**Background**

Battery and car body plants move heavy parts between stations all day. A robot maker sells to the line builders who equip these plants. They order an arm by its payload and reach, then fit their own tools. The maker needs a six-axis industrial robot arm on a floor pedestal, delivered with its hoses and with a gripper for battery modules.

**Goals**

- Carry 210 kg at the tool flange, with a reach of 2.7 m from the upright first axis to the wrist centre.
- Serve the full circle round the pedestal, with no blind sector.
- Turn the three main axes at 100°/s or more and the three wrist axes at 150°/s or more.
- Return to a taught point within 0.1 mm.
- Hold a 30 kg module, 466 mm long and about 200 mm wide, and keep it if the air fails.
- Bring air and signals to the tool in every wrist position.
- If control of the first axis is lost at full speed, stop the arm without harm to its main structure.

**Constraints**

- 2,000 robots a year.
- Floor plate within 1.3 m square. The robot's foot stands at least 450 mm above the floor.
- At most 1,750 kg with pedestal and gripper. The robot must be movable by fork truck.
- Three-phase 400 V, 24 V and 6 bar air come from the customer's cabinet and mains.
- Sealed to IP65.
- Tool flange to ISO 9409-1-125-6-M10.
- A middle-priced machine in its class. Wearing parts must be renewable without opening a joint.
- The maker is a machine builder. Its shop cannot grind gear teeth and has no tooling for pressing or die-casting large pieces.

The designer's answer:

## What 210 kg at full stretch asks

I take the load's centre 300 mm ahead of the flange. The axes stand 350 mm out and 675 mm up (A2), then 1,150 mm (A3), then 1,200 mm to the wrist centre, with the flange 215 mm further on.

- A2, arm stretched out: the load gives 210 × 9.81 × 2.87 = 5.9 kNm. The arm's own estimated 410 kg adds about 4.5 kNm, so the total is 10.4 kNm.
- A3: 210 × 9.81 × 1.72 = 3.5 kNm, and about 4.6 kNm with the forearm and wrist.
- A4 and A5: 210 × 9.81 × 0.515 = 1.1 kNm.
- Base, in an emergency stop: A2's peak of 15.8 kNm, 5.3 kNm from its balancer and 2 kNm for the 350 mm offset make about 23 kNm of tilt.

## Main choices

| Question | Chosen | Weighed against | Why that loses |
|---|---|---|---|
| Weight on A2 | Gas-loaded oil cylinder | A drive alone | 10.4 kNm on a drive rated 6.1 kNm |
| | | Coil spring with the same pull | 27 N/mm needs about 1 m of deflection; the pivots close to 602 mm |
| Link arm | One-sided, on the reducer's bearings | Fork round the column | Needs a second bearing in line, where the motor stands |
| A4 and A5 motors | Behind the elbow | At the wrist | Two 126 mm motors abreast are 252 mm wide; the wrist is 242 mm |
| A1 end stop | Stop that trails 58 mm each way | Fixed stop | Its width would leave a blind sector |
| Air past A6 | Rotary union | Looped hose | Would wind nearly a full turn each way |

## Balancing A2

The cylinder has a 60 mm bore and a 36 mm rod, so 1,810 mm² pulls. It sits on a 198 mm crank and passes dead centre 5° behind upright, so it draws the arm upright from either side.

Its 222 mm stroke moves 0.40 l of oil into two 1-litre accumulators. With 1.84 l of nitrogen, pressure rises from 120 to 120 × 1.84/1.44 = 153 bar. At full reach that is 27.8 kN on a 192 mm lever, or 5.3 kNm, which leaves the motor 5.1 kNm.

A folded arm sets the charge. With the link leaning 35° forward and the forearm reaching back over it, the balancer pushes the wrong way and A2 must hold about 4.8 kNm. Gas 40 K warmer adds about 0.5, which makes 5.3. Gas charged for 150 bar would leave the motor only 3.7 at full reach, but 5.7 here and 6.3 when warm, just over the rated 6.1.

The pull acts 225 mm off the column's centre plane and bends it sideways with 27.8 × 0.225 = 6.3 kNm. The column's wall beside the link arm is therefore 24 mm thick, against a general 12.

## Drives

Each axis ends in a bought cycloidal reducer, chosen for low play. Its two main bearings carry the joint; A5 alone has a further one, opposite its reducer.

| Axis | Holds, kNm | Rated / peak, kNm | Ratio | Speed at motor limit | Set speed |
|---|---|---|---|---|---|
| A1 | – | 5.8 / 14.5 | 257 | 140°/s | 100°/s |
| A2 | 5.1; 5.3 folded, with warm gas | 6.1 / 15.8 | 267 | 135°/s | 115°/s |
| A3 | 4.6 | 5.7 / 12 | 252 | 143°/s | 112°/s |
| A4 | 1.1 | 1.5 / 4 | 222 | 189°/s | 179°/s |
| A5 | 1.1 | 1.4 / 2.8 | 240 | 175°/s | 172°/s |
| A6, load 200 mm off axis | 0.4 | 0.8 / 2 | 154 | 273°/s | 219°/s |

A5's motor also turns when A4 moves. Both at full speed need 6,880 + 78 = 6,958 rpm of its 7,000.

The screws carry torque by friction. The tightest reducer joint is A5's carrier, with nine M10 on a 54 mm radius: 2,800/0.054/9 = 5.8 kN each, against about 50 × 0.15 = 7.5 kN in grade 12.9. The scatter of a torque wrench can use up the 23% between them, so the tightening has to be worked out before release.

## Getting through the joints

Cables rise through the middle of A1, so its motor stands 156 mm aside and drives a 20:84 gear pair. In the base, 3.1 m of the cable sleeve lie as a flat coil that winds and unwinds.

Two tubes, 36 mm across with 2 mm walls, run from the rear motors to the wrist. Each is rigid on its motor and free on a short spline. I estimate that they whirl at 9,000 rpm. A6's motor sits inside the forearm. It turns a centre shaft inside A5's hollow shaft, and then mitre gears and two cross wheels.

The tool hose winds round the forearm and follows A4 only. Bare lines cross A5 to the rotary union.

## Stopping A1 past a full turn

A nose on the turning ring pushes a sliding stop against foam buffers. In an overrun a steel tube in the buffer folds over 40 mm at about 90 kN and takes 3.6 kJ. Foam, friction and the motor's brake must take the rest of an estimated 6 kJ. Four screws free the cover, and the tube is renewed.

## Pieces for 2,000 a year

This volume pays for foundry patterns. The link arm is a hollow box about 259 by 225 mm at its waist with 13 mm walls. With the arm stretched out it carries about 7 kNm there, or 8 MPa, so there stiffness and castability size it rather than strength. The cut-away legs at its hub carry more and have still to be worked out.

| Pieces | Material | Process | What it asks |
|---|---|---|---|
| Base, column, link arm, wrist body | Ductile iron | Sand-cast, milled | 2° draft, cores, 4 mm stock on main faces |
| Forearm, swing housing | Aluminium A356-T6 | Sand-cast, milled | As above; iron at equal walls weighs 2.6 times as much |
| Pedestal | Steel S235 | Cut, welded | Top milled after welding |
| Wrist housing, motor plate | Aluminium 6061-T6 | Turned, milled | Round outlines |
| Main gear pair, wrist spur gears | 42CrMo4, quenched and tempered | Finish-hobbed | No hardening afterwards |
| Balancer barrel | Steel S355 | Turned | Bore ground after welding |
| Hose brackets | Steel S235 | Laser-cut, bent | Bend radius of 1.5 thicknesses |
| Gripper frame | Aluminium 6061-T6 | Laser-cut, drilled | Flat plates |

Because the shop cannot grind teeth, the mitre gears and the two fast cross wheels are bought hardened. Motors, reducers, bearings, accumulators, union and air hand are bought too.

## Holding the module

The module rests on ledges between four end stops that leave 2 mm of play, so friction carries none of its weight. Check valves on the hand hold the grip without air. The 15 mm bed alone would sag about 5 mm under the hand and module, so two 200 mm webs make it a girder.

## Assembly and service

Column, A1 reducer and base go together first and are set on the pedestal. The link arm, forearm and bench-built wrist follow, then the rear drives, balancer, gripper and harness. A1's pinion slides over its key and is clamped by an end washer, so nothing is pressed through the motor. A hand hole under the valve plate reaches A6's plugs. Fork tunnels of 130 by 78 mm pass through the base.

## Check against the brief

| Target | Verdict |
|---|---|
| 210 kg | Static torque met on every axis, on A2 with at most 5.3 kNm against 6.1; arm masses estimated; main bearings under tilt to be tested |
| Reach 2.7 m | Met to the decimal asked: 350 + 1,150 cos 5° + 1,201 = 2,696 mm, 4 mm under 2,700 since A2 stops 5° above level |
| Full circle | Met, ±185° |
| Speeds | Met: 100°/s main and 172°/s wrist at the slowest |
| Return within 0.1 mm | To be tested |
| Module size | Met: 468 mm between end stops, jaws 172 to 260 mm apart. Sideways their 470 N holds 30 kg up to 15.7 m/s²; the acceleration in an emergency stop has to be worked out |
| Module kept without air | To be tested |
| Air and signals at the tool | Path provided, but its tight bends must be put right; hose life to be tested |
| A1 overrun | Missed by the sum at full stretch, 6.5 kJ against 6; needs a crush tube that takes more, then a test |
| Floor plate, height | Met: 1,130 mm square, 520 mm |
| Fork truck | Tunnels provided; balance on the forks to be tested |
| Wearing parts | Tool lines and A1 stop reached without opening a joint; change of the A1 sleeve to be tested. A1's hobbed wheel, 258 mm across under a 76 mm opening, cannot be renewed that way, so it must outlast the robot or be bought hardened |
| Mass | 1,568 kg estimated; to be weighed |
| IP65 | To be tested |
| Flange, supply | Met: six M10 on a 125 mm circle, 80 mm bore; inlets for 400 V, 24 V and air |
| Middle price | Not costed; parts and labour to be priced before release |

Weak spots, all still open:

- **A1 stop.** At 123°/s the arm at full stretch would carry an estimated 9.9 kJ, well above the 6 kJ reckoned for the stop. A1's set speed is therefore 100°/s, the least that the brief allows, which leaves 9.9 × (100/123)² = 6.5 kJ. With 2.4 kJ left to foam, friction and brake, the crush tube must take 4.1 instead of 3.6. That is a fold of 46 mm at 90 kN, or 103 kN over 40 mm; its fold and the load on nose and base have to be worked out. A crash test must settle it.
- **Bending of lines.** The A1 sleeve flexes as on about 75 mm radius where 88 is usual, the tool hose as on 66 where 149 is, and the lines over A5 as on 26 where 40 is. A1's motor cable lies on a radius of 48 where 58 is usual, but it does not flex. The tool lines are wearing parts, clamped outside. The bends must be widened, or lines found that are made for these radii.
- **Unhardened teeth.** The hobbed gears will wear sooner than ground, hardened ones. Their life has to be worked out; if it is shorter than the robot's, they must be bought hardened like the cross wheels.

I haven't yet put the new crush tube into the model that follows, and it holds up the release.

design.py (build123d, millimetres) builds the pieces and their assembly, and ends with product, the parts list, where each made piece names the folder of its shop programs. Its other words: bodies: what moves as one, the first standing still; joins: how the copies of a body hold; joints: a tree, each at 0 in the pose drawn; stops: copies that meet at the end of a range; loops: pins that close a linkage; couples: gears, screws, belts and cables; followers: pushed along until they touch; order: each copy with the way it comes from, and how far; show: about six seconds of the product at work; stands: false if it is held, hung or bolted down; mounted: what a wall, door or bench holds; pushed: stays until it is moved on; yearly: how many are made in a year; spec: the ratings, loads, sizes and flows of such a product; drives: what moves each axis; tools: tool points with their payload; harnesses: wires and cables with their ends, holds and runs, cut to length. Part 1 of 5:

FILE: design.py
"""Six-axis industrial robot for 210 kg at 2.7 m, on its pedestal, with hoses and gripper."""

import math
from bisect import bisect
from functools import cache
from itertools import accumulate
from typing import NamedTuple

from build123d import *


PITCH = {3: 0.5, 4: 0.7, 5: 0.8, 6: 1, 8: 1.25, 10: 1.5, 12: 1.75, 14: 1.5, 16: 2, 18: 1.5, 20: 2.5, 24: 3, 27: 2}
CLEAR = {3: 3.4, 4: 4.5, 5: 5.5, 6: 6.6, 8: 9, 10: 11, 12: 13.5, 16: 17.5, 20: 22, 24: 26}
HEAD = {3: (5.5, 2.5), 4: (7, 3), 5: (8.5, 4), 6: (10, 5), 8: (13, 6), 10: (16, 8), 12: (18, 10), 16: (24, 14)}
WAYS = {"+X": (1, 0, 0), "-X": (-1, 0, 0), "+Y": (0, 1, 0), "-Y": (0, -1, 0), "+Z": (0, 0, 1), "-Z": (0, 0, -1)}


def facing(way, x=0, y=0, z=0):
    """The plane through a point that looks along one of the six ways."""
    return Plane((x, y, z), x_dir=(0, 1, 0) if "X" in way else (1, 0, 0), z_dir=WAYS[way])


def polar(radius, angle):
    return radius * math.cos(math.radians(angle)), radius * math.sin(math.radians(angle))


def circle(diameter, count, start=0):
    return tuple(polar(diameter / 2, start + 360 * k / count) for k in range(count))


def grid(length, width):
    return tuple((x, y) for x in sorted({-length / 2, length / 2}) for y in sorted({-width / 2, width / 2}))


def tangent(radius, angle, y, sense):
    """The plane of a stop that lies so far round a Y axis and looks along its circle."""
    x, z = polar(radius, angle)
    return Plane((x, y, z), x_dir=(0, 1, 0), z_dir=(-z * sense, 0, x * sense))


def radial(radius, angle, y):
    """The plane that lies so far round a Y axis and looks away from it."""
    x, z = polar(radius, angle)
    return Plane((x, y, z), x_dir=(0, 1, 0), z_dir=(x, 0, z))


def solid(profile):
    """Closes an outer profile on its axis."""
    return [(0, profile[0][1]), *profile, (0, profile[-1][1])]


def ring(inside, outside, start, end, edge=0):
    """The profile of a ring or disc with chamfered edges."""
    if not edge:
        return [(inside, start), (outside, start), (outside, end), (inside, end)]
    outer = [(outside - 2 * edge, start), (outside, start + edge), (outside, end - edge), (outside - 2 * edge, end)]
    return outer + bored(inside, start, end, edge) if inside else solid(outer)


def bored(d, start, end, edge=0.5):
    """The way back through a chamfered bore, which closes an outer profile."""
    return [(d + 2 * edge, end), (d, end - edge), (d, start + edge), (d + 2 * edge, start)]


class Seat(NamedTuple):
    """A machined face (a diameter, or length and width) with bores (diameter, depth) in it."""
    plane: Plane
    face: object = 0
    bores: tuple = ()
    over: float = 8


class Holes(NamedTuple):
    """Like holes; tap is the depth of their thread, sink the diameter and depth of a counterbore."""
    plane: Plane
    spots: tuple
    d: float
    depth: float
    tap: float = 0
    sink: tuple = ()


class Reamed(Holes):
    """Holes for dowels, reamed H7."""


def ring_seat(bore, cord, below=0):
    """The recess that squeezes an O-ring by a fifth: a thick ring lies against its wall, a thin one round a pilot."""
    return round(bore + (2 if cord > 3 else 2.8) * cord, 1), round(below + 0.8 * cord, 1)


def tapped(plane, d, reach, spots=((0, 0),)):
    return Holes(plane, spots, d, math.ceil(reach + 5 * PITCH[d]), math.ceil(reach + 2 * PITCH[d]))


class Screws(NamedTuple):
    """Like screws in the face that they draw a piece against; the plane looks toward their heads."""
    plane: Plane
    spots: tuple
    d: int
    length: int
    grip: float

    def tapped(self, plane=None):
        return tapped(plane or self.plane, self.d, self.length - self.grip, self.spots)

    def cleared(self, plane=Plane.XY, sink=0):
        counterbore = (HEAD[self.d][0] + 2, sink) if sink else ()
        return Holes(plane.offset(self.grip + sink), self.spots, CLEAR[self.d], self.grip + sink, 0, counterbore)


def clamp_screws(plane, clamp, across=False, under=0, length=16):
    """The two screws of a hose clamp; the hose runs along the plane's X, or across it."""
    return Screws(Plane(plane.origin, plane.y_dir, plane.z_dir) if across else plane, grid(0, clamp[3]), 6, length, CLAMP_FOOT + under)


class Motor(NamedTuple):
    square: int
    corner: int
    length: int
    pilot: int
    circle: int
    screw: int
    flange: int
    shaft: int
    stub: int
    key: int
    grams: int


class Reducer(NamedTuple):
    """Diameters, and heights from the output face. The input has a gear, a stem, a bore and two ends."""
    carrier: int
    nose: int
    rim: int
    body: int
    flange: tuple
    length: int
    cranks: int
    gear: int
    stem: int
    bore: int
    ends: tuple
    ratio: float
    grams: int


class Gear(NamedTuple):
    module: float
    teeth: int
    width: int
    bore: float = 0
    hub: int = 0
    length: int = 0
    step: int = 8
    recess: tuple = (0, 0)


SHOULDER_OUT, SHOULDER_UP, LINK_LENGTH, FOREARM_LENGTH, ELBOW_DROP, WRIST_LENGTH = 350, 675, 1150, 1200, 41, 215
POSE = {"A1": 139, "A2": -94, "A3": 115, "A4": -269, "A5": 94, "A6": 249}
RANGE = {"A1": (-185, 185), "A2": (-140, -5), "A3": (-120, 155), "A4": (-350, 350), "A5": (-125, 125), "A6": (-350, 350)}
BASE_TURN = 225

# Shop
STOCK, DRAFT, LEAD_IN, EDGE_BREAK, BACKLASH = 4, 2, 0.8, 0.4, 0.08
PLAY, SNUG, TIGHT, PRESSED = 0.04, 0.01, 0.012, 0.03  # a slip fit, a seat that a bearing slides into, a ground seat m5, a press fit

# Pedestal
PEDESTAL, PEDESTAL_HEIGHT, PEDESTAL_WALL, PEDESTAL_TOP = 1000, 520, 12, 30
FOOT, FOOT_INSIDE, FOOT_THICK = 1130, 900, 25
ANCHOR_LINE, ANCHOR_STEP = 535, 240
ANCHORS = tuple(p for s in (-ANCHOR_LINE, ANCHOR_LINE) for k in range(-2, 3) for p in ((k * ANCHOR_STEP, s), (s, k * ANCHOR_STEP)))
WALL_HEIGHT = PEDESTAL_HEIGHT - PEDESTAL_TOP - FOOT_THICK
ACCESS, ACCESS_WINDOW = (530, 146), (450, 100)
ACCESS_SCREWS = Screws(facing("-Y", 0, -PEDESTAL / 2, FOOT_THICK + WALL_HEIGHT / 2), grid(490, 100), 6, 12, 3)

# Motors with IEC flanges 215 and 130, and reducers that their maker sizes for this robot; estimated
MAIN_MOTOR = Motor(190, 245, 260, 180, 215, 12, 14, 32, 58, 10, 26000)
WRIST_MOTOR = Motor(126, 158, 238, 110, 130, 8, 10, 20, 40, 6, 11500)
SOCKET_D, SOCKET_RISE, SOCKET_REACH, SOCKETS = 26, 16, 30, ((-18, 78), (18, 40))
RELEASE_CAP = (36, 14)  # over the rear end of a main motor's shaft, where a ratchet turns it against its brake
MOTOR_SHOULDER, CENTRE_THREAD = 4, Holes(Plane.XY.offset(MAIN_MOTOR.stub), ((0, 0),), 12, 37, 28)  # a main motor's shaft ends in a centre DIN 332 DR M12
RING_PINS = 30
REDUCER = {
    "A1": Reducer(360, 420, 490, 400, (43, 123), 135, 250, 130, 126, 92, (100, 157), 61.2, 118000),
    "A2": Reducer(290, 340, 400, 344, (24, 44), 125, 180, 40, 45, 32, (-34, 146), 267, 72000),
    "A3": Reducer(230, 276, 335, 282, (24, 44), 105, 150, 40, 45, 32, (84, 238), 252, 40000),
    "A4": Reducer(170, 200, 238, 196, (35, 73), 85, 120, 62, 55, 44, (68, 140), 85, 15000),
    "A5": Reducer(140, 172, 208, 172, (26, 43), 62, 84, 32, 20, 0, (-29, 76), 92, 10000),
    "A6": Reducer(124, 148, 184, 150, (22, 40), 52, 72, 28, 20, 0, (42, 84), 154, 6500),
}
O_RINGS = {"A1 face": (193, 3.5), "Arm face": (73, 3.5), "A4 face": (97, 3.5), "A5 face": (125, 3), "Piston": (23.5, 2.5), "Trunnion": (50, 2),
           "Tube": (90, 2), "Main motor": (180, 2), "Wrist motor": (110, 2), "A5 nose": (172, 2), "Cap": (206.8, 2)}  # bore and cord


def motor_screws(plane, motor, length):
    return Screws(plane, circle(motor.circle, 4, 45), motor.screw, length, motor.flange)


# Base
BASE_HALF, BASE_CORNER, BASE_FOOT, BASE_PLATE, BASE_GAP = 415, 270, 14, 30, 222
HULL = ((28, 355, 215, 205, 386), (195, 240, 225, 100, 358))  # height, and two corners of a quarter
BASE_WALL, NECK_D = 13, 410
TUNNEL, TUNNEL_Y, TUNNEL_Z = (130, 78), 272, 133
RECESS_X, RECESS_HALF, RECESS_Z = 212, 90, 92
TOWER_BACK, TOWER_FRONT, TOWER_HALF, TOWER_LEDGE, TOWER_TOP = -372, -308, 200, 228, 312
STOP_X, STOP_FLOOR, STOP_LIP, STOP_WIDTH, STOP_LENGTH, STOP_TRAVEL = -336, 214, 16, 30, 60, 58  # the track is sunk into the ledge
FINGER_WIDTH, FINGER_REACH, STOP_BUFFER, STOP_CORNER, STOP_SQUEEZE = 24, 66, (80, 36, 96), 11, 50  # a cellular buffer gives without bulging
CRUSH_TUBE, CRUSH_Z, CRUSH_GAP = (17, 25, 0, 70), 257, 8
STOP_BUFFER_Y = STOP_TRAVEL + (STOP_LENGTH + STOP_BUFFER[0]) / 2
STOP_WINDOW, STOP_HEIGHT = 2 * (STOP_TRAVEL + STOP_SQUEEZE) + FINGER_WIDTH + 16, TOWER_TOP - STOP_FLOOR - 0.3
STOP_POCKET = (STOP_BUFFER[0] - 0.5, STOP_BUFFER[1] - 0.5)
A1_FACE = facing("+Z", z=225)
BASE_BOLTS = Screws(Plane.XY, grid(760, 500) + grid(500, 760), 24, 60, 32)
BASE_PINS = Reamed(facing("-Z"), ((322, 322), (-322, -322)), 16, BASE_PLATE)
FLAT_PIN = (BASE_PINS.d, 40, 18, 5)  # the second pin bears only across the line between the two: diameter, length, height of its head, width of its lands
PIN_SHANK_OVER = 0.02  # a flat-sided pin's shank is p6, so that it cannot turn in its H7 hole
A1_CARRIER_SCREWS = Screws(facing("-Z", z=225), circle(300, 12), 16, 70, 40)
TUBE_D, TUBE_BORE, TUBE_FLANGE, TUBE_LENGTH = 90, 82, 130, 262
CABLE_BUSH = (74, 100, 14, 16)  # a rounded mouth at each end of the tube: bore, rim, height of the lip, reach into the tube
# The oil of A1 leaves by a gallery that comes out over the front recess, between two of the carrier's screws
DRAIN_ANGLE, DRAIN_FROM, DRAIN_Z = 15, 88, 207
DRAIN_PORT = Plane((*polar(NECK_D / 2 + 1, DRAIN_ANGLE), DRAIN_Z), x_dir=(0, 0, 1), z_dir=(*polar(1, DRAIN_ANGLE), 0))
DRAIN_GALLERY = Holes(DRAIN_PORT, ((0, 0),), 14, NECK_D / 2 + 8 - DRAIN_FROM, 14)
TUBE_SCREWS = Screws(A1_CARRIER_SCREWS.plane.offset(A1_CARRIER_SCREWS.grip), circle(112, 4, 45), 6, 20, 8)
BASE_EARTH, EARTH_LUG = Screws(facing("-X", -358, -108, 88), ((0, 0),), 6, 10, 1), (44, 42, 20)  # on a lug in the corner of the panel's window
PANEL, PANEL_CORNER, PANEL_WINDOW, WINDOW_CORNER = (300, 156), 10, (250, 112), 12
PANEL_SEAT, PANEL_GASKET, GASKET_GAP = facing("-X", -368, 0, 128), 2, 1.6
PANEL_SCREWS = Screws(PANEL_SEAT.offset(GASKET_GAP), grid(278, 134) + grid(0, 134), 6, 16, 4)
PANEL_SEAT_THREADS = tapped(PANEL_SEAT, PANEL_SCREWS.d, PANEL_SCREWS.length - PANEL_SCREWS.grip - GASKET_GAP, PANEL_SCREWS.spots)
INLET, DATA_AT, AIR_AT = (110, 34), (98, -34), ((98, 2), (98, 34))
INLET_SCREWS = Screws(PANEL_SCREWS.plane.offset(4), grid(130, 32), 4, 10, 5)  # housing size 24B
STOP_COVER = (100, 392)
STOP_COVER_SCREWS = Screws(facing("+Z", STOP_X, 0, TOWER_TOP), grid(24, 362), 8, 20, 5)
NOSE_TIP, NOSE_WIDTH, NOSE_BULB, NOSE_ARC = 302, 30, 44, 44
NOSE_SCREWS = Screws(facing("-Z", z=268), tuple(polar(229, angle) for angle in (-40, 0, 40)), 12, 40, 22)
NOSE_PINS = Reamed(facing("-Z"), tuple(polar(229, angle) for angle in (-20, 20)), 16, NOSE_SCREWS.grip + 3)
SPRING_PIN = (10.1, NOSE_PINS.d + 0.1, 0, 40)  # slotted, so that it grips though the quench moves its hole

# Rotating column. Rows: x, bottom, top, left, right, fullness
COLUMN_ROWS = ((-506, 580, 630, -45, 60, 2.6), (-462, 541, 667, -122, 135, 2.8), (-380, 474, 671, -185, 153, 3), (-300, 428, 668, -212, 155, 3.2),
               (-200, 388, 676, -228, 155, 3.2), (-100, 372, 692, -234, 155, 3.2), (30, 366, 734, -234, 150, 3.1), (120, 366, 800, -228, 142, 3),
               (230, 374, 872, -210, 128, 2.9), (350, 412, 904, -192, 110, 2.8), (450, 470, 882, -174, 80, 2.8), (530, 545, 818, -148, 50, 2.9),
               (572, 612, 745, -110, 32, 3), (584, 655, 700, -60, 24, 3))
COLUMN_WALL, RING_Z, GEAR_ROOM, FLOOR_Z = 12, 348, 66, 440
BOWL_AT, BOWL = (-140, 18), (420, 290)
CHEEK_Y, CHEEK_POCKET, HUB_ROOM, EAR_ROOM, REAR_STOP = -8, 356, 416, 580, (206, 216)
# The counterbalance bends the column sideways, so the wall beside the link arm is thicker and an arched rib backs the bowl's front rim: corners (y, z)
CHEEK_WALL, CHEEK_CORNER, RIM_RIB_THICK = 24, 30, 24
RIM_RIB = ((0, 800), (0, 600), (14, 600), (18, 724, 75), (165, 700, 90), (230, 520), (260, 520), (260, 800))
# The lug that takes the whole face of A2's forward buffer, and the rib that backs it on to the ring: corners (x, z) and height
FRONT_STOP, STOP_RIB = (((332, 400), (330.5, 464), (292, 468), (292, 394)), 107), (((300, 396), (300, 462), (170, 440), (170, 380), (225, 380)), 92)
DRAIN = Holes(facing("-Z", 262, 30, 378), ((0, 0),), 20, 30)  # the bowl's floor runs off into the hollow under A2, and out here
BAR_X, BAR_Z, BAR_D, BAR_END, BAR_BORE = -447, 605, 140, -206, 84
BAR_PAD = Seat(facing("+Z", BAR_X, 56, BAR_Z + 74), (70, 130))  # with two spare threads for a hose holder
A1_PINION, A1_WHEEL = Gear(3, 20, 28, MAIN_MOTOR.shaft, 36, 61, 14, (40, 6)), Gear(3, 84, 25, 96)
# The pinion slides over the motor's key. An end washer in its recess and a countersunk screw, set with locking compound, draw it against the shaft's shoulder
A1_PINION_FACE, END_WASHER_D, END_WASHER_THICK = MOTOR_SHOULDER + A1_PINION.length, A1_PINION.recess[0] - 0.2, 9
END_WASHER_FACE = A1_PINION_FACE - A1_PINION.recess[1] + END_WASHER_THICK
PINION_SCREW, PINION_SCREW_HEAD = (CENTRE_THREAD.d, 30), 26.9  # ISO 10642
A1_OFFSET = A1_PINION.module * (A1_PINION.teeth + A1_WHEEL.teeth) / 2
A1_CASE_SCREWS = Screws(facing("-Z", z=RING_Z), circle(452, 18, 10), 16, 70, 43)
A1_WHEEL_SCREWS = Screws(A1_FACE.offset(REDUCER["A1"].ends[1]), circle(113, 6), 6, 30, 18)
A1_MOTOR_SCREWS = motor_screws(facing("+Z", -A1_OFFSET, 0, FLOOR_Z + 6), MAIN_MOTOR, 30)
A2_FACE = facing("-Y", SHOULDER_OUT, 0, SHOULDER_UP)
A2_CARRIER_SCREWS = Screws(facing("+Y", SHOULDER_OUT, 0, SHOULDER_UP), circle(240, 12), 16, 50, 24)
A2_MOTOR_SCREWS = motor_screws(A2_CARRIER_SCREWS.plane.offset(42), MAIN_MOTOR, 35)
EYE_SEAT = facing("+Z", 330, 28, 906)
PORT_D, COLUMN_PORT, AIR_PORT = 70, facing("-Y", -40, -158, 506), facing("+Y", -150, 236, 580)
BOX, BOX_DEPTH, BOX_WALL, LID = (160, 112), 80, 3, 3
BOX_CHANNEL = 7  # its screw channels leave room for the scatter of an extrusion
BOX_SCREWS = Screws(facing("-X", -345, 0, 392), grid(146, 98), 5, 95, BOX_DEPTH + LID)
ENTRY, ENTRY_PLANE, ENTRY_CURB = (46, 124, 16), facing("+Z", -297, 0, 454), 9  # closes the duct to the converter box, in a curb 30 over the floor
ENTRY_HOLES = {"Arm": (0, 0, 14.8), "Data": (10, 26, 5.7), "A1 resolver": (-6, 26, 5.9), "A2 resolver": (-6, 46, 5.9)}
BOARD, BOARD_HOLES, STANDOFF, STANDOFF_D = (128, 96, 1.6), grid(118, 86), 10, 4.2
RESOLVER_PLUGS, DATA_PLUG = tuple((x, y) for x in (36, 0, -36) for y in (35, 12)), (-34, -13)
BOARD_SCREWS = Screws(facing("+X", *BOX_SCREWS.plane.offset(BOX_SCREWS.grip - STANDOFF).origin), BOARD_HOLES, 3, 6, BOARD[2])
OUTRIGGER_SCREWS = Screws(facing("-Y", 60, -250, 372), grid(50, 0), 8, 20, 6)

# Link arm. Rows: height, inner side, outer side, back, front, fullness
LINK_ROWS = ((-75, 112, 314, -172, 178, 3.6), (20, 84, 340, -190, 208, 3.6), (130, 66, 362, -186, 199, 3.8), (265, 104, 376, -158, 180, 4.3),
             (400, 138, 385, -136, 162, 4.7), (532, 152, 388, -123, 147, 4.8), (666, 162, 387, -120, 139, 4.8), (800, 172, 381, -123, 136, 4.8),
             (934, 186, 366, -131, 142, 4.6), (1067, 200, 342, -151, 156, 4), (1150, 203, 324, -159, 159, 3.6), (1215, 204, 305, -146, 146, 3.6),
             (1265, 205, 286, -111, 111, 3.4), (1296, 207, 268, -63, 63, 3), (1308, 214, 250, -20, 20, 2.6))
LINK_WALL, HUB_BACK, HEAD_D, ELBOW_POCKET = 13, 172, 326, 250
CUP_SEAT, CUP_ROOM = 42, 8  # the depth of the A2 reducer's bored seat, and the room between the reducer and the raw iron beyond it
ARCH = ((-290, -100), (-290, -64), (-178, -64), (-128, -8), (-62, 34), (-46, 54), (20, 70), (105, 62), (165, 22), (240, 10), (240, -100))
# Both legs of the arch are thickened inside, and each runs out on to the hub in a web: the legs' inner faces, and each web's thickness and corners (y, z)
FRONT_LEG, REAR_LEG = 162, -108
FRONT_WEB = (26, ((-156, 40), (-256, 40), (-256, 24), (-166, 24, 80), (-162, -60), (-156, -60)))
REAR_WEB = (36, ((-160, 20), (-296, 20), (-296, 0), (-160, -80)))
CRANK, LUG_D, LUG_SIDES, BALANCER_Y, FORK_GAP = 198, 124, (128, 300), -225, 50
A2_CASE_SCREWS = Screws(facing("+Y", y=-REDUCER["A2"].flange[1]), circle(372, 18, 10), 12, 45, 20)
A2_BUFFERS = (tangent(242, -2, -78, -1), tangent(250, 146, -82, 1))
A3_FACE_Y = -199
A3_CARRIER_SCREWS = Screws(facing("-Y", 0, A3_FACE_Y, LINK_LENGTH), circle(176, 12), 16, 50, 26)
ELBOW_COVER_SCREWS = Screws(A3_CARRIER_SCREWS.plane.offset(48), circle(228, 4, 45), 5, 12, 6)
LINK_EARTH = Screws(facing("-Y", 50, 2 - HUB_BACK, -95), ((0, 0),), 6, 10, 1)
A3_STOP_R, A3_STOP_D, A3_STOP_Y = 212, 56, -108
A3_STOP_PAD = ((190, 186), (110, 212))  # doubles the wall behind the stop and tapers off: diameter and distance from the centre plane
BUFFER_D, BUFFER_HEIGHT = 50, 28

# Forearm. Rows: x, bottom, top, left, right, fullness
FOREARM_ROWS = ((-202, -211, 150, -74, 74, 6), (-130, -210, 154, -75, 75, 5.8), (0, -200, 163, -80, 80, 5), (150, -187, 140, -90, 90, 3.8),
                (260, -177, 113, -98, 98, 3.1), (400, -165, 89, -108, 108, 2.5), (560, -160, 79, -118, 118, 2.15),
                (700, -162, 80, -122, 122, 2.05), (768, -162, 80, -122, 122, 2.05))
HAUNCH_ROWS = ((130, -90, 110, -128, 20, 2), (260, -105, 96, -116, 20, 2), (400, -128, 76, -112, 20, 2), (520, -145, 64, -110, 20, 2), (600, -140, 56, -98, 20, 2))
FOREARM_WALL, FOREARM_BACK, FOREARM_END, FOREARM_BORE, BARREL_D = 13, -198, 764, 200, 344
WRIST_PINION, A4_WHEEL, A5_WHEEL = Gear(2, 23, 18), Gear(2, 60, 16, 55), Gear(2, 60, 16, 40 - PRESSED)
SHAFT_OFFSET = WRIST_PINION.module * (WRIST_PINION.teeth + A4_WHEEL.teeth) / 2
A3_FACE = facing("+Y", y=A3_FACE_Y)
A3_CASE_SCREWS = Screws(facing("-Y", y=A3_FACE_Y + REDUCER["A3"].flange[1]), circle(310, 16), 12, 45, 20)
A3_MOTOR_SCREWS = motor_screws(facing("+Y", y=48), MAIN_MOTOR, 30)
A4_MOTOR_SCREWS = motor_screws(facing("-X", FOREARM_BACK, 0, SHAFT_OFFSET - ELBOW_DROP), WRIST_MOTOR, 25)
A5_MOTOR_SCREWS = motor_screws(facing("-X", FOREARM_BACK, 0, -SHAFT_OFFSET - ELBOW_DROP), WRIST_MOTOR, 25)
A3_BUFFERS = (tangent(A3_STOP_R, -8, -134, -1), tangent(A3_STOP_R, 30, -134, 1))
FOREARM_PORTS = (facing("-Y", 420, -112, 0), facing("+Y", 250, 116, -ELBOW_DROP))
LOOP_ARM_SCREWS = Screws(facing("+Z", -168, 0, 178), grid(0, 60), 8, 25, 8)
HATCH, HATCH_PAD = (136, 84), (184, 124)  # a hand hole at the A6 motor's plugs, which the valve plate closes
HATCH_RING, HATCH_CORD, HATCH_GROOVE = (152, 100, 38), 3, (4, 2.4)  # the line of its O-ring, the cord, and the groove's width and depth
VALVE_PLATE_SCREWS = Screws(facing("+Y", 475, 130, -ELBOW_DROP), grid(156, 96), 8, 25, 6)
TIE_BAR, TIE_BAR_D, SHAFT_ROOM = facing("+Y", 345, 0, -52), 20, 54

# Wrist, along X from its centre
WRIST_D, HOUSING_BACK, GEAR_FLOOR, WHEEL_BORE, PLATE_BOSS = 242, -416, -360, 134, 42
PLATE_BACK = FOREARM_END - FOREARM_LENGTH
A4_FACE, A5_FACE, A6_FACE = facing("-X", x=-240), facing("+Y", y=58), facing("-X", x=200)
WRIST_CIRCLE = circle(218, 16, 11.25)
A4_CASE_SCREWS = Screws(facing("+X", x=-313), tuple(p for k, p in enumerate(WRIST_CIRCLE) if k % 4 in (0, 3)), 10, 55, 38)
WRIST_SCREWS = Screws(facing("+X", x=PLATE_BACK), tuple(p for k, p in enumerate(WRIST_CIRCLE) if k % 4 in (1, 2)), 10, 180, 161)
A6_MOTOR_SCREWS = motor_screws(facing("-X", x=PLATE_BACK - PLATE_BOSS), WRIST_MOTOR, 25)
# A pilot centres each pinned joint of the wrist and its screws carry the torque, so one flat-sided pin clocks it, shut in at both ends
CLOCKING_PIN = (10, 24, 10, 3)  # diameter, length, height of its head, width of its lands
PLATE_SCREWS, (HOUSING_PIN, FOREARM_PIN) = Screws(facing("-X", x=HOUSING_BACK), circle(178, 6), 6, 40, 25), grid(220, 0)
A4_CARRIER_SCREWS = Screws(facing("+X", x=-240), circle(148, 12, 15), 10, 40, 21)
NECK = ((60, -248), (199, -246), (200, -240), (186, -217), (122, -213, 3), (104, -150, 200), (96, -100, 200), (96, -20))
KNUCKLE = ((60, -66), (112, -65), (116, -20, 100), (116, 22, 10), (134, 34, 10), (152, 50, 6), (152, 64), (60, 66))
NECK_BLEND = 10  # between the neck and the knuckle
THROUGH_BOLTS = tuple(polar(54, a + b) for a in (60, 180, 300) for b in (-18, 0, 18))
A5_CARRIER_SCREWS = Screws(A5_FACE, THROUGH_BOLTS, 10, 80, REDUCER["A5"].length)
A5_CASE_SCREWS = Screws(A5_FACE.offset(REDUCER["A5"].flange[0]), circle(191, 12, 15), 8, 35, 17)
A5_GROOVE, KNUCKLE_FACE, KNUCKLE_SEAL = (124, 132, -2.4, 0), facing("-Y", y=-62), 8
CHEEK_D, CHEEK_RING, CHEEK_IN, OVAL_IN, CHEEK_OUT, CROSS_X = 240, 54, 64, 70, 118, 98
FORK_SHIFT, WHEEL_DEPTH = 7.5, 30  # the fork goes over the knuckle so far to the left, and then onto its rim
CAP_SCREWS = Screws(facing("+Y", y=CHEEK_OUT), circle(223, 8, 22.5), 5, 16, 5)
OVAL = ((160, -46), (100, -66), (55, -74), (0, -88), (-62, -66), (-94, 0), (-62, 66), (0, 88), (55, 74), (100, 66), (160, 46))
OVAL_SCREWS = Screws(facing("-Y", y=-CHEEK_OUT), tuple((x, s * y) for x, y in ((-68, 38), (0, 70), (75, 57), (148, 37)) for s in (-1, 1)), 5, 16, 4)
OVAL_THICK, CAP_HEIGHT = 10, 31
A6_CASE_SCREWS = Screws(facing("+X", x=160), circle(167, 12, 15), 8, 35, 18)
FLANGE_CIRCLE = circle(104, 12, 15)
CARRIER_PIN = {"A5": (54, 0), "A6": FLANGE_CIRCLE[2]}
FLANGE_SCREWS = Screws(facing("+X", x=200), tuple(spot for spot in FLANGE_CIRCLE if spot != CARRIER_PIN["A6"]), 8, 20, 6)
FLANGE_D, FLANGE_BORE, FLANGE_THICK, FLANGE_PIN, FLANGE_PIN_AT = 160, 80, 15, 10, ((62.5, 0),)  # ISO 9409-1-125-6-M10
TOOL_SCREWS = Screws(facing("+X", x=WRIST_LENGTH), circle(125, 6, 30), 10, 30, 16)
BIG_BEVEL, SMALL_BEVEL, CROSS_WHEEL = Gear(2.5, 28, 12, 40, 48, 54), Gear(2, 22, 8, 20, 26, 35), Gear(2, 49, 14, 19.98, 26, 22)
LONG_BEVEL = BIG_BEVEL._replace(length=61)  # its key lies behind the bearing in the hollow shaft's nose
SHIM, SHIMS = 1, {20: 28, 40: 50}  # a pack of DIN 988 shims behind each mitre gear is made up to its measured mounting distance, within 0.05
SLEEVE_D, SLEEVE_FLANGE, SLEEVE_LENGTH = 76, 90, 178  # shrunk into the wrist body
TRUNNION_D, TRUNNION_FLANGE, TRUNNION_END, TRUNNION_SHOULDER = 50, 76, -52, -5
TRUNNION_SCREWS = tuple(Screws(facing("-Y", x, WHEEL_DEPTH - CHEEK_OUT), circle(64, 4, 45), 5, 16, 6) for x in (0, CROSS_X))
SHAFT_D, COUPLING_D, COUPLING_LENGTH, PINION_STUB = WRIST_MOTOR.shaft, 33, 60, 33
SPLINE, SPLINE_START, SPLINE_NECK = Gear(1, 17, 14, 15), 5, 14  # short and greased, so that a connecting shaft can tilt and slide on it
SET_SCREW = Holes(facing("+Y", 0, COUPLING_D / 2, -COUPLING_LENGTH / 4), ((0, 0),), 6, 8, 8)
CONNECTING_TUBE = (32, 36, 877)  # rigid on its motor and free on the spline, it whirls at about 9000 rpm, 30% above its top speed
HUB_D, HUB_REACH = 44, 37.5  # the tube's hub is shrunk on to the whole stub of the motor
HOLLOW_END, CENTRE_END, PINION_END, CONNECTING_END = -404, -436, -477, -1356
WHEEL_X = {"A4": -380, "A5": -402}
PINION_FLOAT = 0.3  # both bearings are pressed on to a pinion shaft, and slide into their seats with this end play
KEY, SHORT_KEY, LONG_KEY, KEY_SUNK, KEY_IN, KEYWAY = 6, 14, 25, 3.5, 15, {6: 2.8, 10: 3.3}  # DIN 6885
INPUT_KEYS = {"A5": (BIG_BEVEL.bore, -17), "A6": (SHAFT_D, 75)}  # diameter and height on the reducer's input
# Shafts: length, the middle and length of each key, and each ground diameter with its ends
CENTRE_SHAFT = (418, ((KEY_IN, LONG_KEY), (408.5, SHORT_KEY)), ((SHAFT_D - 0.01, 0, 391), (SHAFT_D + TIGHT, 391, 401), (SHAFT_D + PRESSED, 401, 418)))
CROSS_SHAFT, CROSS_START = (96, ((9.5, SHORT_KEY), (86, SHORT_KEY)), ((SHAFT_D + TIGHT, 0, 96),)), 18
HOLLOW_SHAFT = (369, ((10, SHORT_KEY), (350.5, SHORT_KEY)))
CIRCLIP_GROOVE = (37.5, 166.15, 168)  # DIN 471, 40 x 1.75
# A ball bearing in the hollow shaft's nose locates the centre shaft both ways and takes the mitre's thrust, 175 N at most
NOSE_BEARING_X, SPACER = -45, (SHAFT_D + 0.1, 24, 0, 2)
CENTRE_GROOVE, SNAP_GROOVE = (19.2, SHAFT_D + 1, 389.7, 391), (30, 33.2, 366, 367.3)  # snap rings SW 20 and SB 32
BEARINGS = {"6002": (15, 32, 9), "6008": (40, 68, 15), "6010": (50, 80, 16), "6804": (20, 32, 7), "6904": (20, 37, 9), "SL04": (40, 68, 38)}
NEEDLE_BEARING_BORE, NEEDLE_BEARING_OD, NEEDLE_BEARING_L, NEEDLE_BEARING_NEEDLE, NEEDLE_BEARING_N, NEEDLE_BEARING_WALL = 20, 26, 16, 2, 26, 1.0  # HK2016
GREASE_NIPPLE_D = 6  # thread, major diameter
GREASE_NIPPLE_DEEP = 5.5  # length of the thread
GREASE_NIPPLE_AF = 7  # hexagon, across flats
GREASE_NIPPLE_BODY = 3  # height of the hexagon
GREASE_NIPPLE_ANGLE = 0  # the head's lean from the thread's axis
GREASE_NIPPLE_Z = 3  # height at which the head's axis leaves the thread's
GREASE_NIPPLE_OUT = 0  # along the head's axis to its foot
GREASE_NIPPLE_HEAD = 6.5  # diameter of the head's bead, which the coupler grips

# Counterbalance, along its axis from the rear pivot. Oil on the rod's side pulls with 22 kN at 120 bar; the other side breathes.
# At full reach it stands at 153 bar, and at about 210 bar after a fast stroke when warm. The piston has 25 mm left there, more than the A2 buffer can give, and 4 mm at the other end.
BORE, BARREL, ROD_D, BARREL_ENDS = 60, 74, 36, (92, 408)
# No weld carries the pull: the bottom is a cap with a stud in the rear eye. The barrel is screwed into it until the accumulators stand upright, and a slotted nut locks it.
BOTTOM_AT, BOTTOM_FLOOR, BOTTOM_SKIRT, BARREL_THREAD, BARREL_THREAD_LENGTH = 76, 15, 25, 70, 40
LOCK_NUT = (92, 12, 8, 3.5)  # KM 14: outside, width, and the width and depth of its slots
COLLAR, OIL_GROOVE, PORT_AT, PORT = (86, 264, 372), (80, 338, 363), 358, 8  # the groove leads from the ports to the manifold
BREATHER = Holes(facing("-X", -COLLAR[0] / 2, 0, BOTTOM_FLOOR / 2), ((0, 0),), 5, 20, 8)
BREATHER_WAY = Holes(facing("+Z", -25, 0, BOTTOM_FLOOR), ((0, 0),), 3, BOTTOM_FLOOR / 2)
MANIFOLD_AT, MANIFOLD, GALLERY, BONDED_SEAL = 343, (280, 112, 44), 10, 1.5
GLAND_THREAD, GLAND_PITCH, GLAND_LENGTH, PISTON_LENGTH, GUIDED = 64, 2, 36, 30, 0.3
ROD_ENDS, ROD_THREAD, ROD_FLATS, EYE_WIDTH, EYE_FLARE = (-477, -84), 27, (32, 16), 35, 14  # from the front pivot; ISO 4395 thread
REAR_EYE, ROD_EYE = (140, BOTTOM_AT, 36), (100, -ROD_ENDS[1], 24)  # diameter, and the place and half width of the milled tail
ACCUMULATOR_D, ACCUMULATOR_LENGTH, ACCUMULATOR_OFFSET = 130, 218, 105
PIN_HEAD, PIN_FLATS, PIN_SHANK, PIN_THREAD = 54, 46, 82, 28
PIN_D, PIN_TOP = 39.98, 12  # g6

# Hose clamps: hose, ring, height of the middle, screw spacing
THICK_CLAMP, THIN_CLAMP, CLAMP_WIDTH, CLAMP_FOOT = (48, 68, 38, 88), (43, 58, 31, 74), 34, 10
CONDUIT_SEAL = (24.5, THIN_CLAMP[0] + 1, -13, -3)  # in the gland whose conduit ends open at the elbow

# Gripper, along Z from the tool flange
ADAPTER_LENGTH, HOOD, HOOD_SHEET, END_PLATE, BED = 87, (280, 230, 900), 2, 20, 15
HAND, JAW, JAW_AT, JAW_DROP, JAW_SPAN, JAW_STROKE = (130, 160, 56), (520, 100, 12), 600, 70, 216, 22
INNER, BED_TOP, BED_SPAN = HOOD[0] - 2 * HOOD_SHEET, BED - HOOD[1] / 2, 180
BED_SCREWS = Screws(facing("-Y", 0, BED_TOP, HOOD[2] / 2), grid(BED_SPAN, HOOD[2] - END_PLATE), 10, 35, BED)
HOOD_SCREWS = tuple(Screws(facing(way, s * INNER / 2, BED_TOP - BED / 2, HOOD[2] / 2), ((0, -410), (0, 0), (0, 410)), 5, 12, HOOD_SHEET) for way, s in (("+X", 1), ("-X", -1)))
HAND_SCREWS = Screws(facing("-Y", 0, -HOOD[1] / 2, JAW_AT), grid(100, 140), 8, 70, HAND[2])
LOCK_VALVE = 22  # the block of check valves on the hand's ports, which keeps the grip when the air fails
JAW_SCREWS = Screws(Plane.XY, grid(60, 0), 8, 25, JAW[2])
LEDGE, LEDGE_SCREWS = (JAW[0] - 20, 16, 15), Screws(facing("-Z", 0, 10 - JAW_DROP - JAW[1]), grid(150, 0) + grid(450, 0), 6, 20, 8.5)  # the work rests on the ledges
# The hand is made for a battery module of 30 kg, 466 long: it lies on the ledges between four end stops, so that friction holds nothing
HAND_PAYLOAD, JAW_STOP, JAW_STOP_AT, JAW_STOP_HOLES = 30, (25, 60, 20), grid(493, 0), grid(0, 36)
JAW_STOP_SCREWS = Screws(facing("+Z", 0, -JAW_DROP - 48), tuple((x, y) for x, _ in JAW_STOP_AT for _, y in JAW_STOP_HOLES), 8, 25, JAW[2])
WEB, WEB_X = (HOOD[2] - 2 * END_PLATE, 200, 15), 122  # two webs make a girder of the bed and the end plates
WEB_SCREWS = (Screws(BED_SCREWS.plane, tuple((side * WEB_X, z) for side in (-1, 1) for z in (-270, -50, 50, 270)), 8, 35, BED),
              *(Screws(facing(way, 0, BED_TOP + WEB[1] / 2, z), grid(2 * WEB_X, 160) + grid(2 * WEB_X, 110), 8, 40, END_PLATE) for way, z in (("-Z", END_PLATE), ("+Z", HOOD[2] - END_PLATE))))
HOOD_SLOT = (6, 70, 95, 30)  # width, height, from the end and above the middle
# The adapter is a rotary union: air and signals pass A6 inside it
UNION_CORE, UNION_RING, UNION_BLOCK, UNION_BLOCK_ANGLE, UNION_PIN = 76, (106, 28, 69), (44, 36, 70), 69, (10, 130)
UNION_MIDDLE = sum(UNION_RING[1:]) / 2
GRIPPER_SCREWS = Screws(Plane.XY, circle(125, 6), 10, 35, END_PLATE)
STAY_SCREWS = Screws(CAP_SCREWS.plane, ((131, -30), (149, -30)), 6, 16, 4)
UNION_STAY = ((120, -18), (226, -18), (226, 14), (276, 14), (276, 5.2), (252, 5.2), (252, -5.2), (276, -5.2), (276, -16), (226, -42), (120, -42))
ADAPTER = [(FLANGE_BORE - 2, -5), (FLANGE_BORE - PLAY, -4), (FLANGE_BORE - PLAY, 0), (FLANGE_D - 2, 0), (FLANGE_D, 1), (FLANGE_D, ADAPTER_LENGTH - 1),
           (FLANGE_D - 2, ADAPTER_LENGTH), *bored(30, -5, ADAPTER_LENGTH)]
ADAPTER_WAIST = ((UNION_CORE + 14, FLANGE_D, TOOL_SCREWS.grip, ADAPTER_LENGTH - TOOL_SCREWS.grip), (UNION_CORE, FLANGE_D, UNION_RING[1] - PLAY, UNION_RING[2] + PLAY))

# Brackets: thickness, width, toe, heel, height; and where the clamps stand
OUTRIGGER, HOSE_BRACKET, GUARD = (6, 80, -18, 38, 235), (6, 50, -14, 30, 150), (2, 90, -56, 62, 78)
OUTRIGGER_PLACES, HOSE_BRACKET_PLACE = ((68, THIN_CLAMP[3]), (176, THICK_CLAMP[3])), 100
CABLE_BRACKET, TIE_AT = (4, 44, -14, 22, 170), (116, 152)  # the cables are tied to one at each side of A1
# A cranked bar turns with the column and carries the cables through the tube, clear of it, to their coil in the base
GUIDE_THICK, GUIDE_WIDTH, GUIDE_Y, GUIDE_Z, GUIDE_TIES, GUIDE_TOE_TIE = 6, 40, (20, 80), (44, FLOOR_Z + 26), (150, 430), (-85, -145)
GUIDE_TOE = ((GUIDE_WIDTH / 2, 0), (GUIDE_WIDTH / 2, -165, 90), (-115, -165, 6), (-115, -125, 6), (-GUIDE_WIDTH / 2, -125, 50), (-GUIDE_WIDTH / 2, 0))
TIE_NOTCHES = tuple((20, 12, side * CABLE_BRACKET[1] / 2, z) for side in (-1, 1) for z in TIE_AT)
GUIDE_NOTCHES = tuple((12, 12, side * GUIDE_WIDTH / 2, z) for side in (-1, 1) for z in GUIDE_TIES)
TOE_NOTCHES = tuple((12, 12, GUIDE_TOE_TIE[0], GUIDE_TOE_TIE[1] + side * GUIDE_WIDTH / 2) for side in (-1, 1))
CABLE_BRACKET_SCREWS = (Screws(Plane(PANEL_SCREWS.plane.origin - (0, 56, 41), x_dir=(0, 1, 0), z_dir=(1, 0, 0)), grid(24, 0), 6, 10, CABLE_BRACKET[0]),
                        Screws(Plane((0, 70, GUIDE_Z[1]), x_dir=(-1, 0, 0), z_dir=(0, 0, 1)), grid(24, 0), 6, 20, CABLE_BRACKET[0] + GUIDE_THICK))
HOSE_BRACKET_SCREWS = Screws(Plane((-40, -HUB_BACK - 3, -20), x_dir=(0, 0, -1), z_dir=(0, -1, 0)), grid(28, 0), 6, 16, 6)
NECK_BRACKET_SCREWS = HOSE_BRACKET_SCREWS._replace(plane=Plane((-172, 60, 0), x_dir=(-1, 0, 0), z_dir=(0, 1, 0)))
NECK_BRACKET, NECK_PLACE, NECK_TILT = (6, 58, -14, 30, 168), 120, -30  # its clamp points back and outward, so that the slack bows away from the arm
LOOP_ARM = ((22, -46), (22, 355), (-90, 355), (-90, 245), (-22, 245), (-22, 70), (-90, 70), (-90, -46))
VALVE_PLATE, VALVES = ((-115, -130), (25, -130), (180, -70), (180, 50), (25, 90), (-115, 90)), (70, 96, 62)
VALVE_SCREWS = Screws(facing("+Y", *VALVE_PLATE_SCREWS.plane.from_local_coords((-30, -20, VALVE_PLATE_SCREWS.grip))), grid(0, 112), 5, 12, 6)
LEFT_CLAMP = clamp_screws(facing("+Y", -300, 216, 590), THICK_CLAMP, under=GUARD[0], length=20)
REAR_CLAMP = clamp_screws(facing("-Z", -462, -110, 528), THICK_CLAMP, True, length=20)
OUTRIGGER_CLAMPS = tuple(clamp_screws(facing("+Z", *OUTRIGGER_SCREWS.plane.from_local_coords((0, OUTRIGGER[3], z))), clamp)
                         for (z, _), clamp in zip(OUTRIGGER_PLACES, (THIN_CLAMP, THICK_CLAMP)))
HUB_CLAMP = clamp_screws(facing("+X", *HOSE_BRACKET_SCREWS.plane.from_local_coords((0, HOSE_BRACKET[3], HOSE_BRACKET_PLACE))), THIN_CLAMP, True)
ELBOW_CLAMP = clamp_screws(facing("-Y", *ELBOW_COVER_SCREWS.plane.from_local_coords((0, -80, ELBOW_COVER_SCREWS.grip))), THIN_CLAMP, True)
LINK_CLAMPS = tuple(clamp_screws(facing("-Y", 40, y, z), THICK_CLAMP, True, length=20) for y, z in ((-382, 250), (-380, 880)))
ARM_CLAMP = clamp_screws(facing("+Z", 208, 0, 165), THICK_CLAMP, length=20)
LOOP_CLAMPS = tuple(clamp_screws(facing("+Z", *LOOP_ARM_SCREWS.plane.from_local_coords((-68, y, LOOP_ARM_SCREWS.grip))), THICK_CLAMP, under=under, length=length)
                    for y, under, length in ((12, 0, 16), (300, GUARD[0], 20)))
TOOL_CLAMP = clamp_screws(facing("+Y", *VALVE_SCREWS.plane.from_local_coords((185, 0, 0))), THIN_CLAMP)
NECK_CLAMP = clamp_screws(facing("+Z", *NECK_BRACKET_SCREWS.plane.from_local_coords((0, NECK_BRACKET[3], NECK_PLACE))).rotated((0, 0, NECK_TILT)), THIN_CLAMP)
HAND_CLAMPS = tuple(clamp_screws(facing("-Y", x, -HOOD[1] / 2, z), THIN_CLAMP, True, length=20) for x, z in ((0, 110), (0, 370)))

ZERO, GAUGE_REACH, GAUGE_GAP = {"A1": 20, "A2": -35, "A3": 20, "A4": 0, "A5": 0, "A6": 0}, 27, 2
CARTRIDGES = {"A1": facing("+Z", *polar(257, -30), 256), "A2": facing("-Y", 158, -131, -158), "A3": facing("-Y", 0, -215, LINK_LENGTH + 178),
              "A4": facing("+X", -219, -96), "A5": radial(103, 32, CHEEK_RING), "A6": facing("+Y", 205, FLANGE_D / 2 + GAUGE_REACH)}
ACROSS = {"A1": Rot(0, 0, -ZERO["A1"]), "A2": Pos(SHOULDER_OUT, 0, SHOULDER_UP) * Rot(0, ZERO["A2"] + 90, 0), "A3": Rot(0, 90 - ZERO["A3"], 0) * Pos(0, 0, -LINK_LENGTH),
          "A4": A4_FACE.location.inverse() * Rot(ZERO["A4"], 0, 0), "A5": Rot(0, ZERO["A5"], 0), "A6": FLANGE_SCREWS.plane.location.inverse() * Rot(-ZERO["A6"], 0, 0)}
NOTCHES = {axis: Plane(ACROSS[axis] * plane.offset(-GAUGE_REACH).location) for axis, plane in CARTRIDGES.items()}
NOTCH, GAUGE_D, GAUGE_SPRING, GAUGE_CLIP = (5, 2, 4), 4, (6, 0.5, 2, 17), (3.2, 7, -10.65, -10)
CARTRIDGE = [(8, -10), (10, -9), (10, -2.5), (7.7, -2.5), (7.7, 0), (16, 0), (16, 11), (14, 12), (12, 12), (12, 19.5), (11, 20), (7, 20), (7, GAUGE_SPRING[2]), (GAUGE_D, GAUGE_SPRING[2]), (GAUGE_D, -10)]
GAUGE_PIN = solid([(1.6, GAUGE_GAP - GAUGE_REACH), (GAUGE_D - 0.03, GAUGE_GAP - GAUGE_REACH + 1.2), (GAUGE_D - 0.03, GAUGE_SPRING[3]), (6.8, GAUGE_SPRING[3]), (6.8, 20)])

# Oil plugs
PLUGS = {"column": (facing("+Z", -20, 122, FLOOR_Z + 6),), "cap": (facing("+Z", 0, 62, CAP_HEIGHT),),
         "link": tuple(facing("-Y", x, 2 - HUB_BACK, z) for x, z in ((0, -140), (125, -55))),
         "forearm": (facing("+Z", 20, -84, BARREL_D / 2 + 2), facing("-Z", 20, -84, -BARREL_D / 2 - 2)),
         "neck": (facing("+Z", -174, 0, 51), facing("-Z", -174, 0, -51)), "swing": (facing("+Y", 139, CHEEK_OUT), facing("+X", 161, -104))}

# Turned pieces: diameter and height of each corner
CABLE_TUBE = [(TUBE_D - 2, -TUBE_LENGTH), (TUBE_D - PLAY, 3 - TUBE_LENGTH), (TUBE_D - PLAY, 0), (TUBE_FLANGE, 0), (TUBE_FLANGE, TUBE_SCREWS.grip),
              *bored(TUBE_BORE, -TUBE_LENGTH, TUBE_SCREWS.grip, 2)]
END_WASHER_BORE = CLEAR[CENTRE_THREAD.d]
COUNTERSINK = (PINION_SCREW_HEAD - END_WASHER_BORE) / 2

END_WASHER = [(END_WASHER_BORE, -END_WASHER_THICK), *ring(0, END_WASHER_D, -END_WASHER_THICK, 0, 0.5)[1:-1], (PINION_SCREW_HEAD, 0), (END_WASHER_BORE, -COUNTERSINK)]
HOLLOW_BORE, NEEDLE_SEAT, NEEDLE_FIT = 24, 17, NEEDLE_BEARING_OD - 0.02
HOLLOW_MOUTH = [(HOLLOW_BORE, NEEDLE_SEAT), (NEEDLE_FIT, NEEDLE_SEAT), (NEEDLE_FIT, 1), (NEEDLE_BEARING_OD + 2, 0), (BIG_BEVEL.bore - 2, 0), (BIG_BEVEL.bore + TIGHT, 1)]
NOSE_SEAT, NOSE_SHOULDER, NOSE_RELIEF = BEARINGS["6804"][1] + 0.02, NOSE_BEARING_X - HOLLOW_END, 29.5  # the gear that is shrunk over it closes the seat to size
HOLLOW_NOSE = [(BIG_BEVEL.bore + TIGHT, HOLLOW_SHAFT[0] - 1), (BIG_BEVEL.bore - 2, HOLLOW_SHAFT[0]), (NOSE_SEAT + 0.6, HOLLOW_SHAFT[0]), (NOSE_SEAT, HOLLOW_SHAFT[0] - 0.3),
               (NOSE_SEAT, NOSE_SHOULDER), (NOSE_RELIEF, NOSE_SHOULDER), (NOSE_RELIEF, NOSE_SHOULDER - 2), (HOLLOW_BORE, NOSE_SHOULDER - 2)]
HOLLOW_PROFILE = HOLLOW_MOUTH + HOLLOW_NOSE
COUPLING = ring(SHAFT_D, COUPLING_D + TIGHT, -COUPLING_LENGTH / 2, COUPLING_LENGTH / 2, 1)
HUB_BORE, HUB_END = SHAFT_D - PRESSED, COUPLING_LENGTH / 2 - 1
SHAFT_HUB = [(HUB_D - 2, -HUB_REACH), (HUB_D, 1 - HUB_REACH), (HUB_D, -10), (COUPLING_D + TIGHT, -4), (COUPLING_D + TIGHT, HUB_END - 1), (COUPLING_D - 2, HUB_END),
             (27, HUB_END), (27, 4), (22, 0), (HUB_BORE, 0), (HUB_BORE, 0.5 - HUB_REACH), (SHAFT_D + 1, -HUB_REACH)]
SPLINE_SLEEVE = [*COUPLING[:2], (COUPLING_D + TIGHT, 3), (28, 5), (28, COUPLING_LENGTH / 2), (26, COUPLING_LENGTH / 2), (SPLINE.bore, COUPLING_LENGTH / 2 - 7), (SPLINE.bore, -COUPLING_LENGTH / 2)]
TUBE_MOUTH = [(CONNECTING_TUBE[0], COUPLING_LENGTH / 2), (COUPLING_D, COUPLING_LENGTH / 2 - 1), (COUPLING_D, 0.3), (COUPLING_D + 0.6, 0), (CONNECTING_TUBE[1], 0)]
CONNECTING_SHAFT = TUBE_MOUTH + [(d, CONNECTING_TUBE[2] - z) for d, z in TUBE_MOUTH[::-1]]
SLEEVE_SEAT, SLEEVE_REAR_SEAT = BEARINGS["6008"][1] - TIGHT, BEARINGS["6008"][1] + 0.02  # the rear seat closes to size as the sleeve is shrunk in
BEARING_SLEEVE = [(SLEEVE_FLANGE, 0), (SLEEVE_FLANGE, 5), (SLEEVE_D + PRESSED, 5), (SLEEVE_D + PRESSED, 56), (SLEEVE_D - 1, 58), (SLEEVE_D - 1, SLEEVE_LENGTH),
                  (69, SLEEVE_LENGTH), (SLEEVE_SEAT, SLEEVE_LENGTH - 0.5), (SLEEVE_SEAT, SLEEVE_LENGTH - 15), (62, SLEEVE_LENGTH - 15), (62, 19), (SLEEVE_REAR_SEAT, 19), (SLEEVE_REAR_SEAT, 1), (70, 0)]
TRUNNION_SEAT, TRUNNION_FIT = BEARINGS["6904"][1] + SNUG, TRUNNION_D - 0.02  # the rings that it touches slide in, so that none is preloaded
TRUNNION = [(TRUNNION_D - 2, TRUNNION_END), (TRUNNION_FIT, TRUNNION_END + 2), (TRUNNION_FIT, 0), (TRUNNION_FLANGE, 0), (TRUNNION_FLANGE, 6), (38, 6), (TRUNNION_SEAT, 5.5),
            (TRUNNION_SEAT, TRUNNION_SHOULDER), (32, TRUNNION_SHOULDER), (32, TRUNNION_END + 9), (TRUNNION_SEAT, TRUNNION_END + 9), (TRUNNION_SEAT, TRUNNION_END + 0.5), (38, TRUNNION_END)]
ROUND_CAP = [(0, 17), (180, 17), (198, 0), (198, -8), (208, -8), (209.9, -7), (209.9, 0), (236, 0), (236, 4), (234, 5), (212, 5), (186, CAP_HEIGHT), (0, CAP_HEIGHT)]
CAP_GROOVE = (O_RINGS["Cap"][0], 210, -5.2, -2.4)
TOOL_FLANGE = [(0, -3), (38, -3), (40 - PLAY, -2), (40 - PLAY, 0), (FLANGE_D - 2, 0), (FLANGE_D, 1), (FLANGE_D, FLANGE_THICK - 1), (FLANGE_D - 2, FLANGE_THICK),
               (FLANGE_BORE + 2, FLANGE_THICK), (FLANGE_BORE, FLANGE_THICK - 1), (FLANGE_BORE, FLANGE_THICK - 8), (0, FLANGE_THICK - 8)]
GLAND = [(BORE - 2, -GLAND_LENGTH), (BORE - PLAY, 1 - GLAND_LENGTH), (BORE - PLAY, -20), (GLAND_THREAD, -18), (GLAND_THREAD, -4), (BORE, -4), (BORE, 0), (BARREL, 0),
         (BARREL, 6), (BARREL - 2, 7), (54, 7), (54, 13), (52, 14), (42, 14), (42, 8), *bored(ROD_D + GUIDED, -GLAND_LENGTH, 8)]
# Housings to ISO 5597 for the U-cups and ISO 6195 for the wiper; the guide bands are cut from strip 9.5 x 1.5
GLAND_GROOVES = {"O-ring": (54.4, BORE, -32, -27), "guide": (ROD_D, 39, -32, -22.3), "seal": (ROD_D, 46, -12, -4), "wiper": (ROD_D, 44, 8, 12)}
PISTON_GROOVES = {"guide": (57, BORE, 3, 12.7), "seal": (50, BORE, 17, 25)}
GLAND_HOLES, PISTON_HOLES = Holes(Plane.XY.offset(7), grid(64, 0), 5, 4), Holes(facing("-Z"), grid(41, 0), 6, 7)
PISTON_LOCK = Holes(facing("+Y", 0, BORE / 2, 8), ((0, 0),), SET_SCREW.d, 18, 18)
PISTON_THREAD = PISTON_LENGTH - 4
PISTON = [*ring(0, BORE - GUIDED, 0, PISTON_LENGTH, 1)[1:-1], (29, PISTON_LENGTH), (28, PISTON_LENGTH - 0.5), (28, PISTON_THREAD), (ROD_THREAD, PISTON_THREAD), (ROD_THREAD, 0)]
ROD_LENGTH = ROD_ENDS[1] - ROD_ENDS[0]
# The rod's ends, the bottom's stud and the pivot pins are drawn up to 400 N m, with locking compound
ROD_END, PIN_END = [(24, 0), (24, 4), (ROD_THREAD, 4), (ROD_THREAD, 26.5), (24, 28)], [(19, 0), (19, 5), (24, 5), (24, PIN_THREAD - 2), (20, PIN_THREAD)]
PISTON_ROD = solid([*((d, -z) for d, z in ROD_END[::-1]), (ROD_D - 1, 0), (ROD_D, 0.5), (ROD_D, ROD_LENGTH - 3), (ROD_D - 2, ROD_LENGTH), *((d, ROD_LENGTH + z) for d, z in ROD_END)])
BOTTOM_LENGTH = BOTTOM_FLOOR + BOTTOM_SKIRT
BOTTOM_RELIEF = (BARREL_THREAD - GLAND_PITCH, BARREL_THREAD + 0.5, BOTTOM_FLOOR + 0.5, BOTTOM_FLOOR + 5)
BARREL_BOTTOM = solid([*((d, -z) for d, z in ROD_END[::-1]), (COLLAR[0] - 4, 0), (COLLAR[0], 2), (COLLAR[0], BOTTOM_LENGTH - 1), (COLLAR[0] - 2, BOTTOM_LENGTH),
                       (BARREL_THREAD, BOTTOM_LENGTH), (BARREL_THREAD, BOTTOM_RELIEF[2]), (BOTTOM_RELIEF[0], BOTTOM_RELIEF[2]), (BOTTOM_RELIEF[0], BOTTOM_FLOOR)])
PIVOT_PIN = solid([*((d, -PIN_SHANK - z) for d, z in PIN_END[::-1]), (38, -PIN_SHANK), (PIN_D, 1 - PIN_SHANK), (PIN_D, 0), (PIN_HEAD, 0), (PIN_HEAD, PIN_TOP - 1), (PIN_HEAD - 2, PIN_TOP)])
GREASE_WAYS = (Holes(Plane.XY.offset(PIN_TOP), ((0, 0),), 6, PIN_TOP + 22, 9), Holes(facing("+X", 20, 0, -BEARINGS["SL04"][2] / 2), ((0, 0),), 3, 19))

CASE_SCREWS = {"A1": [A1_CASE_SCREWS], "A2": [A2_CASE_SCREWS], "A3": [A3_CASE_SCREWS], "A4": [A4_CASE_SCREWS, WRIST_SCREWS], "A5": [A5_CASE_SCREWS], "A6": [A6_CASE_SCREWS]}
CARRIER_SCREWS = {"A1": A1_CARRIER_SCREWS, "A2": A2_CARRIER_SCREWS, "A3": A3_CARRIER_SCREWS, "A4": A4_CARRIER_SCREWS, "A5": A5_CARRIER_SCREWS, "A6": FLANGE_SCREWS}


# ---------------------------------------------------------------- features


def outline(corners, plane=Plane.XY, radius=0):
    """A sketch through corners (u, v) or (u, v, radius)."""
    with BuildSketch(plane) as sketch:
        with BuildLine():
            Polyline([c[:2] for c in corners], close=True)
        make_face()
        for u, v, *own in corners:
            if r := own[0] if own else radius:
                fillet(sketch.vertices().sort_by_distance((u, v, 0))[0], r)
    return sketch.sketch


def oblong(length, width, x=0, y=0):
    return [(x + a * length / 2, y + b * width / 2) for a, b in ((-1, -1), (1, -1), (1, 1), (-1, 1))]


def prism(corners, height, plane=Plane.XY, radius=0, taper=0, mode=Mode.ADD):
    face = outline(corners, plane, radius).face()
    upright = face if face.normal_at().dot(plane.z_dir) > 0 else -face
    return extrude(upright, height, taper=taper, mode=mode)


def turned(profile, plane=Plane.XY, mode=Mode.ADD):
    """Revolves corners (diameter, z) or (diameter, z, radius) about the plane's normal."""
    half = Plane(plane.origin, x_dir=plane.x_dir, z_dir=-plane.y_dir)
    return revolve(outline([(d / 2, *rest) for d, *rest in profile], half), Axis(plane.origin, plane.z_dir), mode=mode)


def boss(d, height, plane, mode=Mode.ADD, over=0, edge=3):
    """A drafted round boss whose top lies over the plane and whose foot lies so far below it."""
    return turned(solid([(d + 2 * (height + over) * math.tan(math.radians(DRAFT)), -height), (d, over, edge)]), plane, mode)


def machine(features):
    """Cuts seats and holes."""
    for feature in features:
        if isinstance(feature, Holes):
            drill(feature)
            continue
        plane, face, bores, over = feature
        if isinstance(face, tuple):
            prism(oblong(*face), over, plane, 10, mode=Mode.SUBTRACT)
        elif face:
            turned(ring(0, face, 0, over), plane, Mode.SUBTRACT)
        if bores:
            mouth, profile, top = bores[0][0] + 2 * LEAD_IN, [], -LEAD_IN
            for d, depth in bores:
                profile += [(d, top), (d, -depth)]
                top = -depth
            turned(solid([(mouth, 1), (mouth, 0), *profile]), plane, Mode.SUBTRACT)
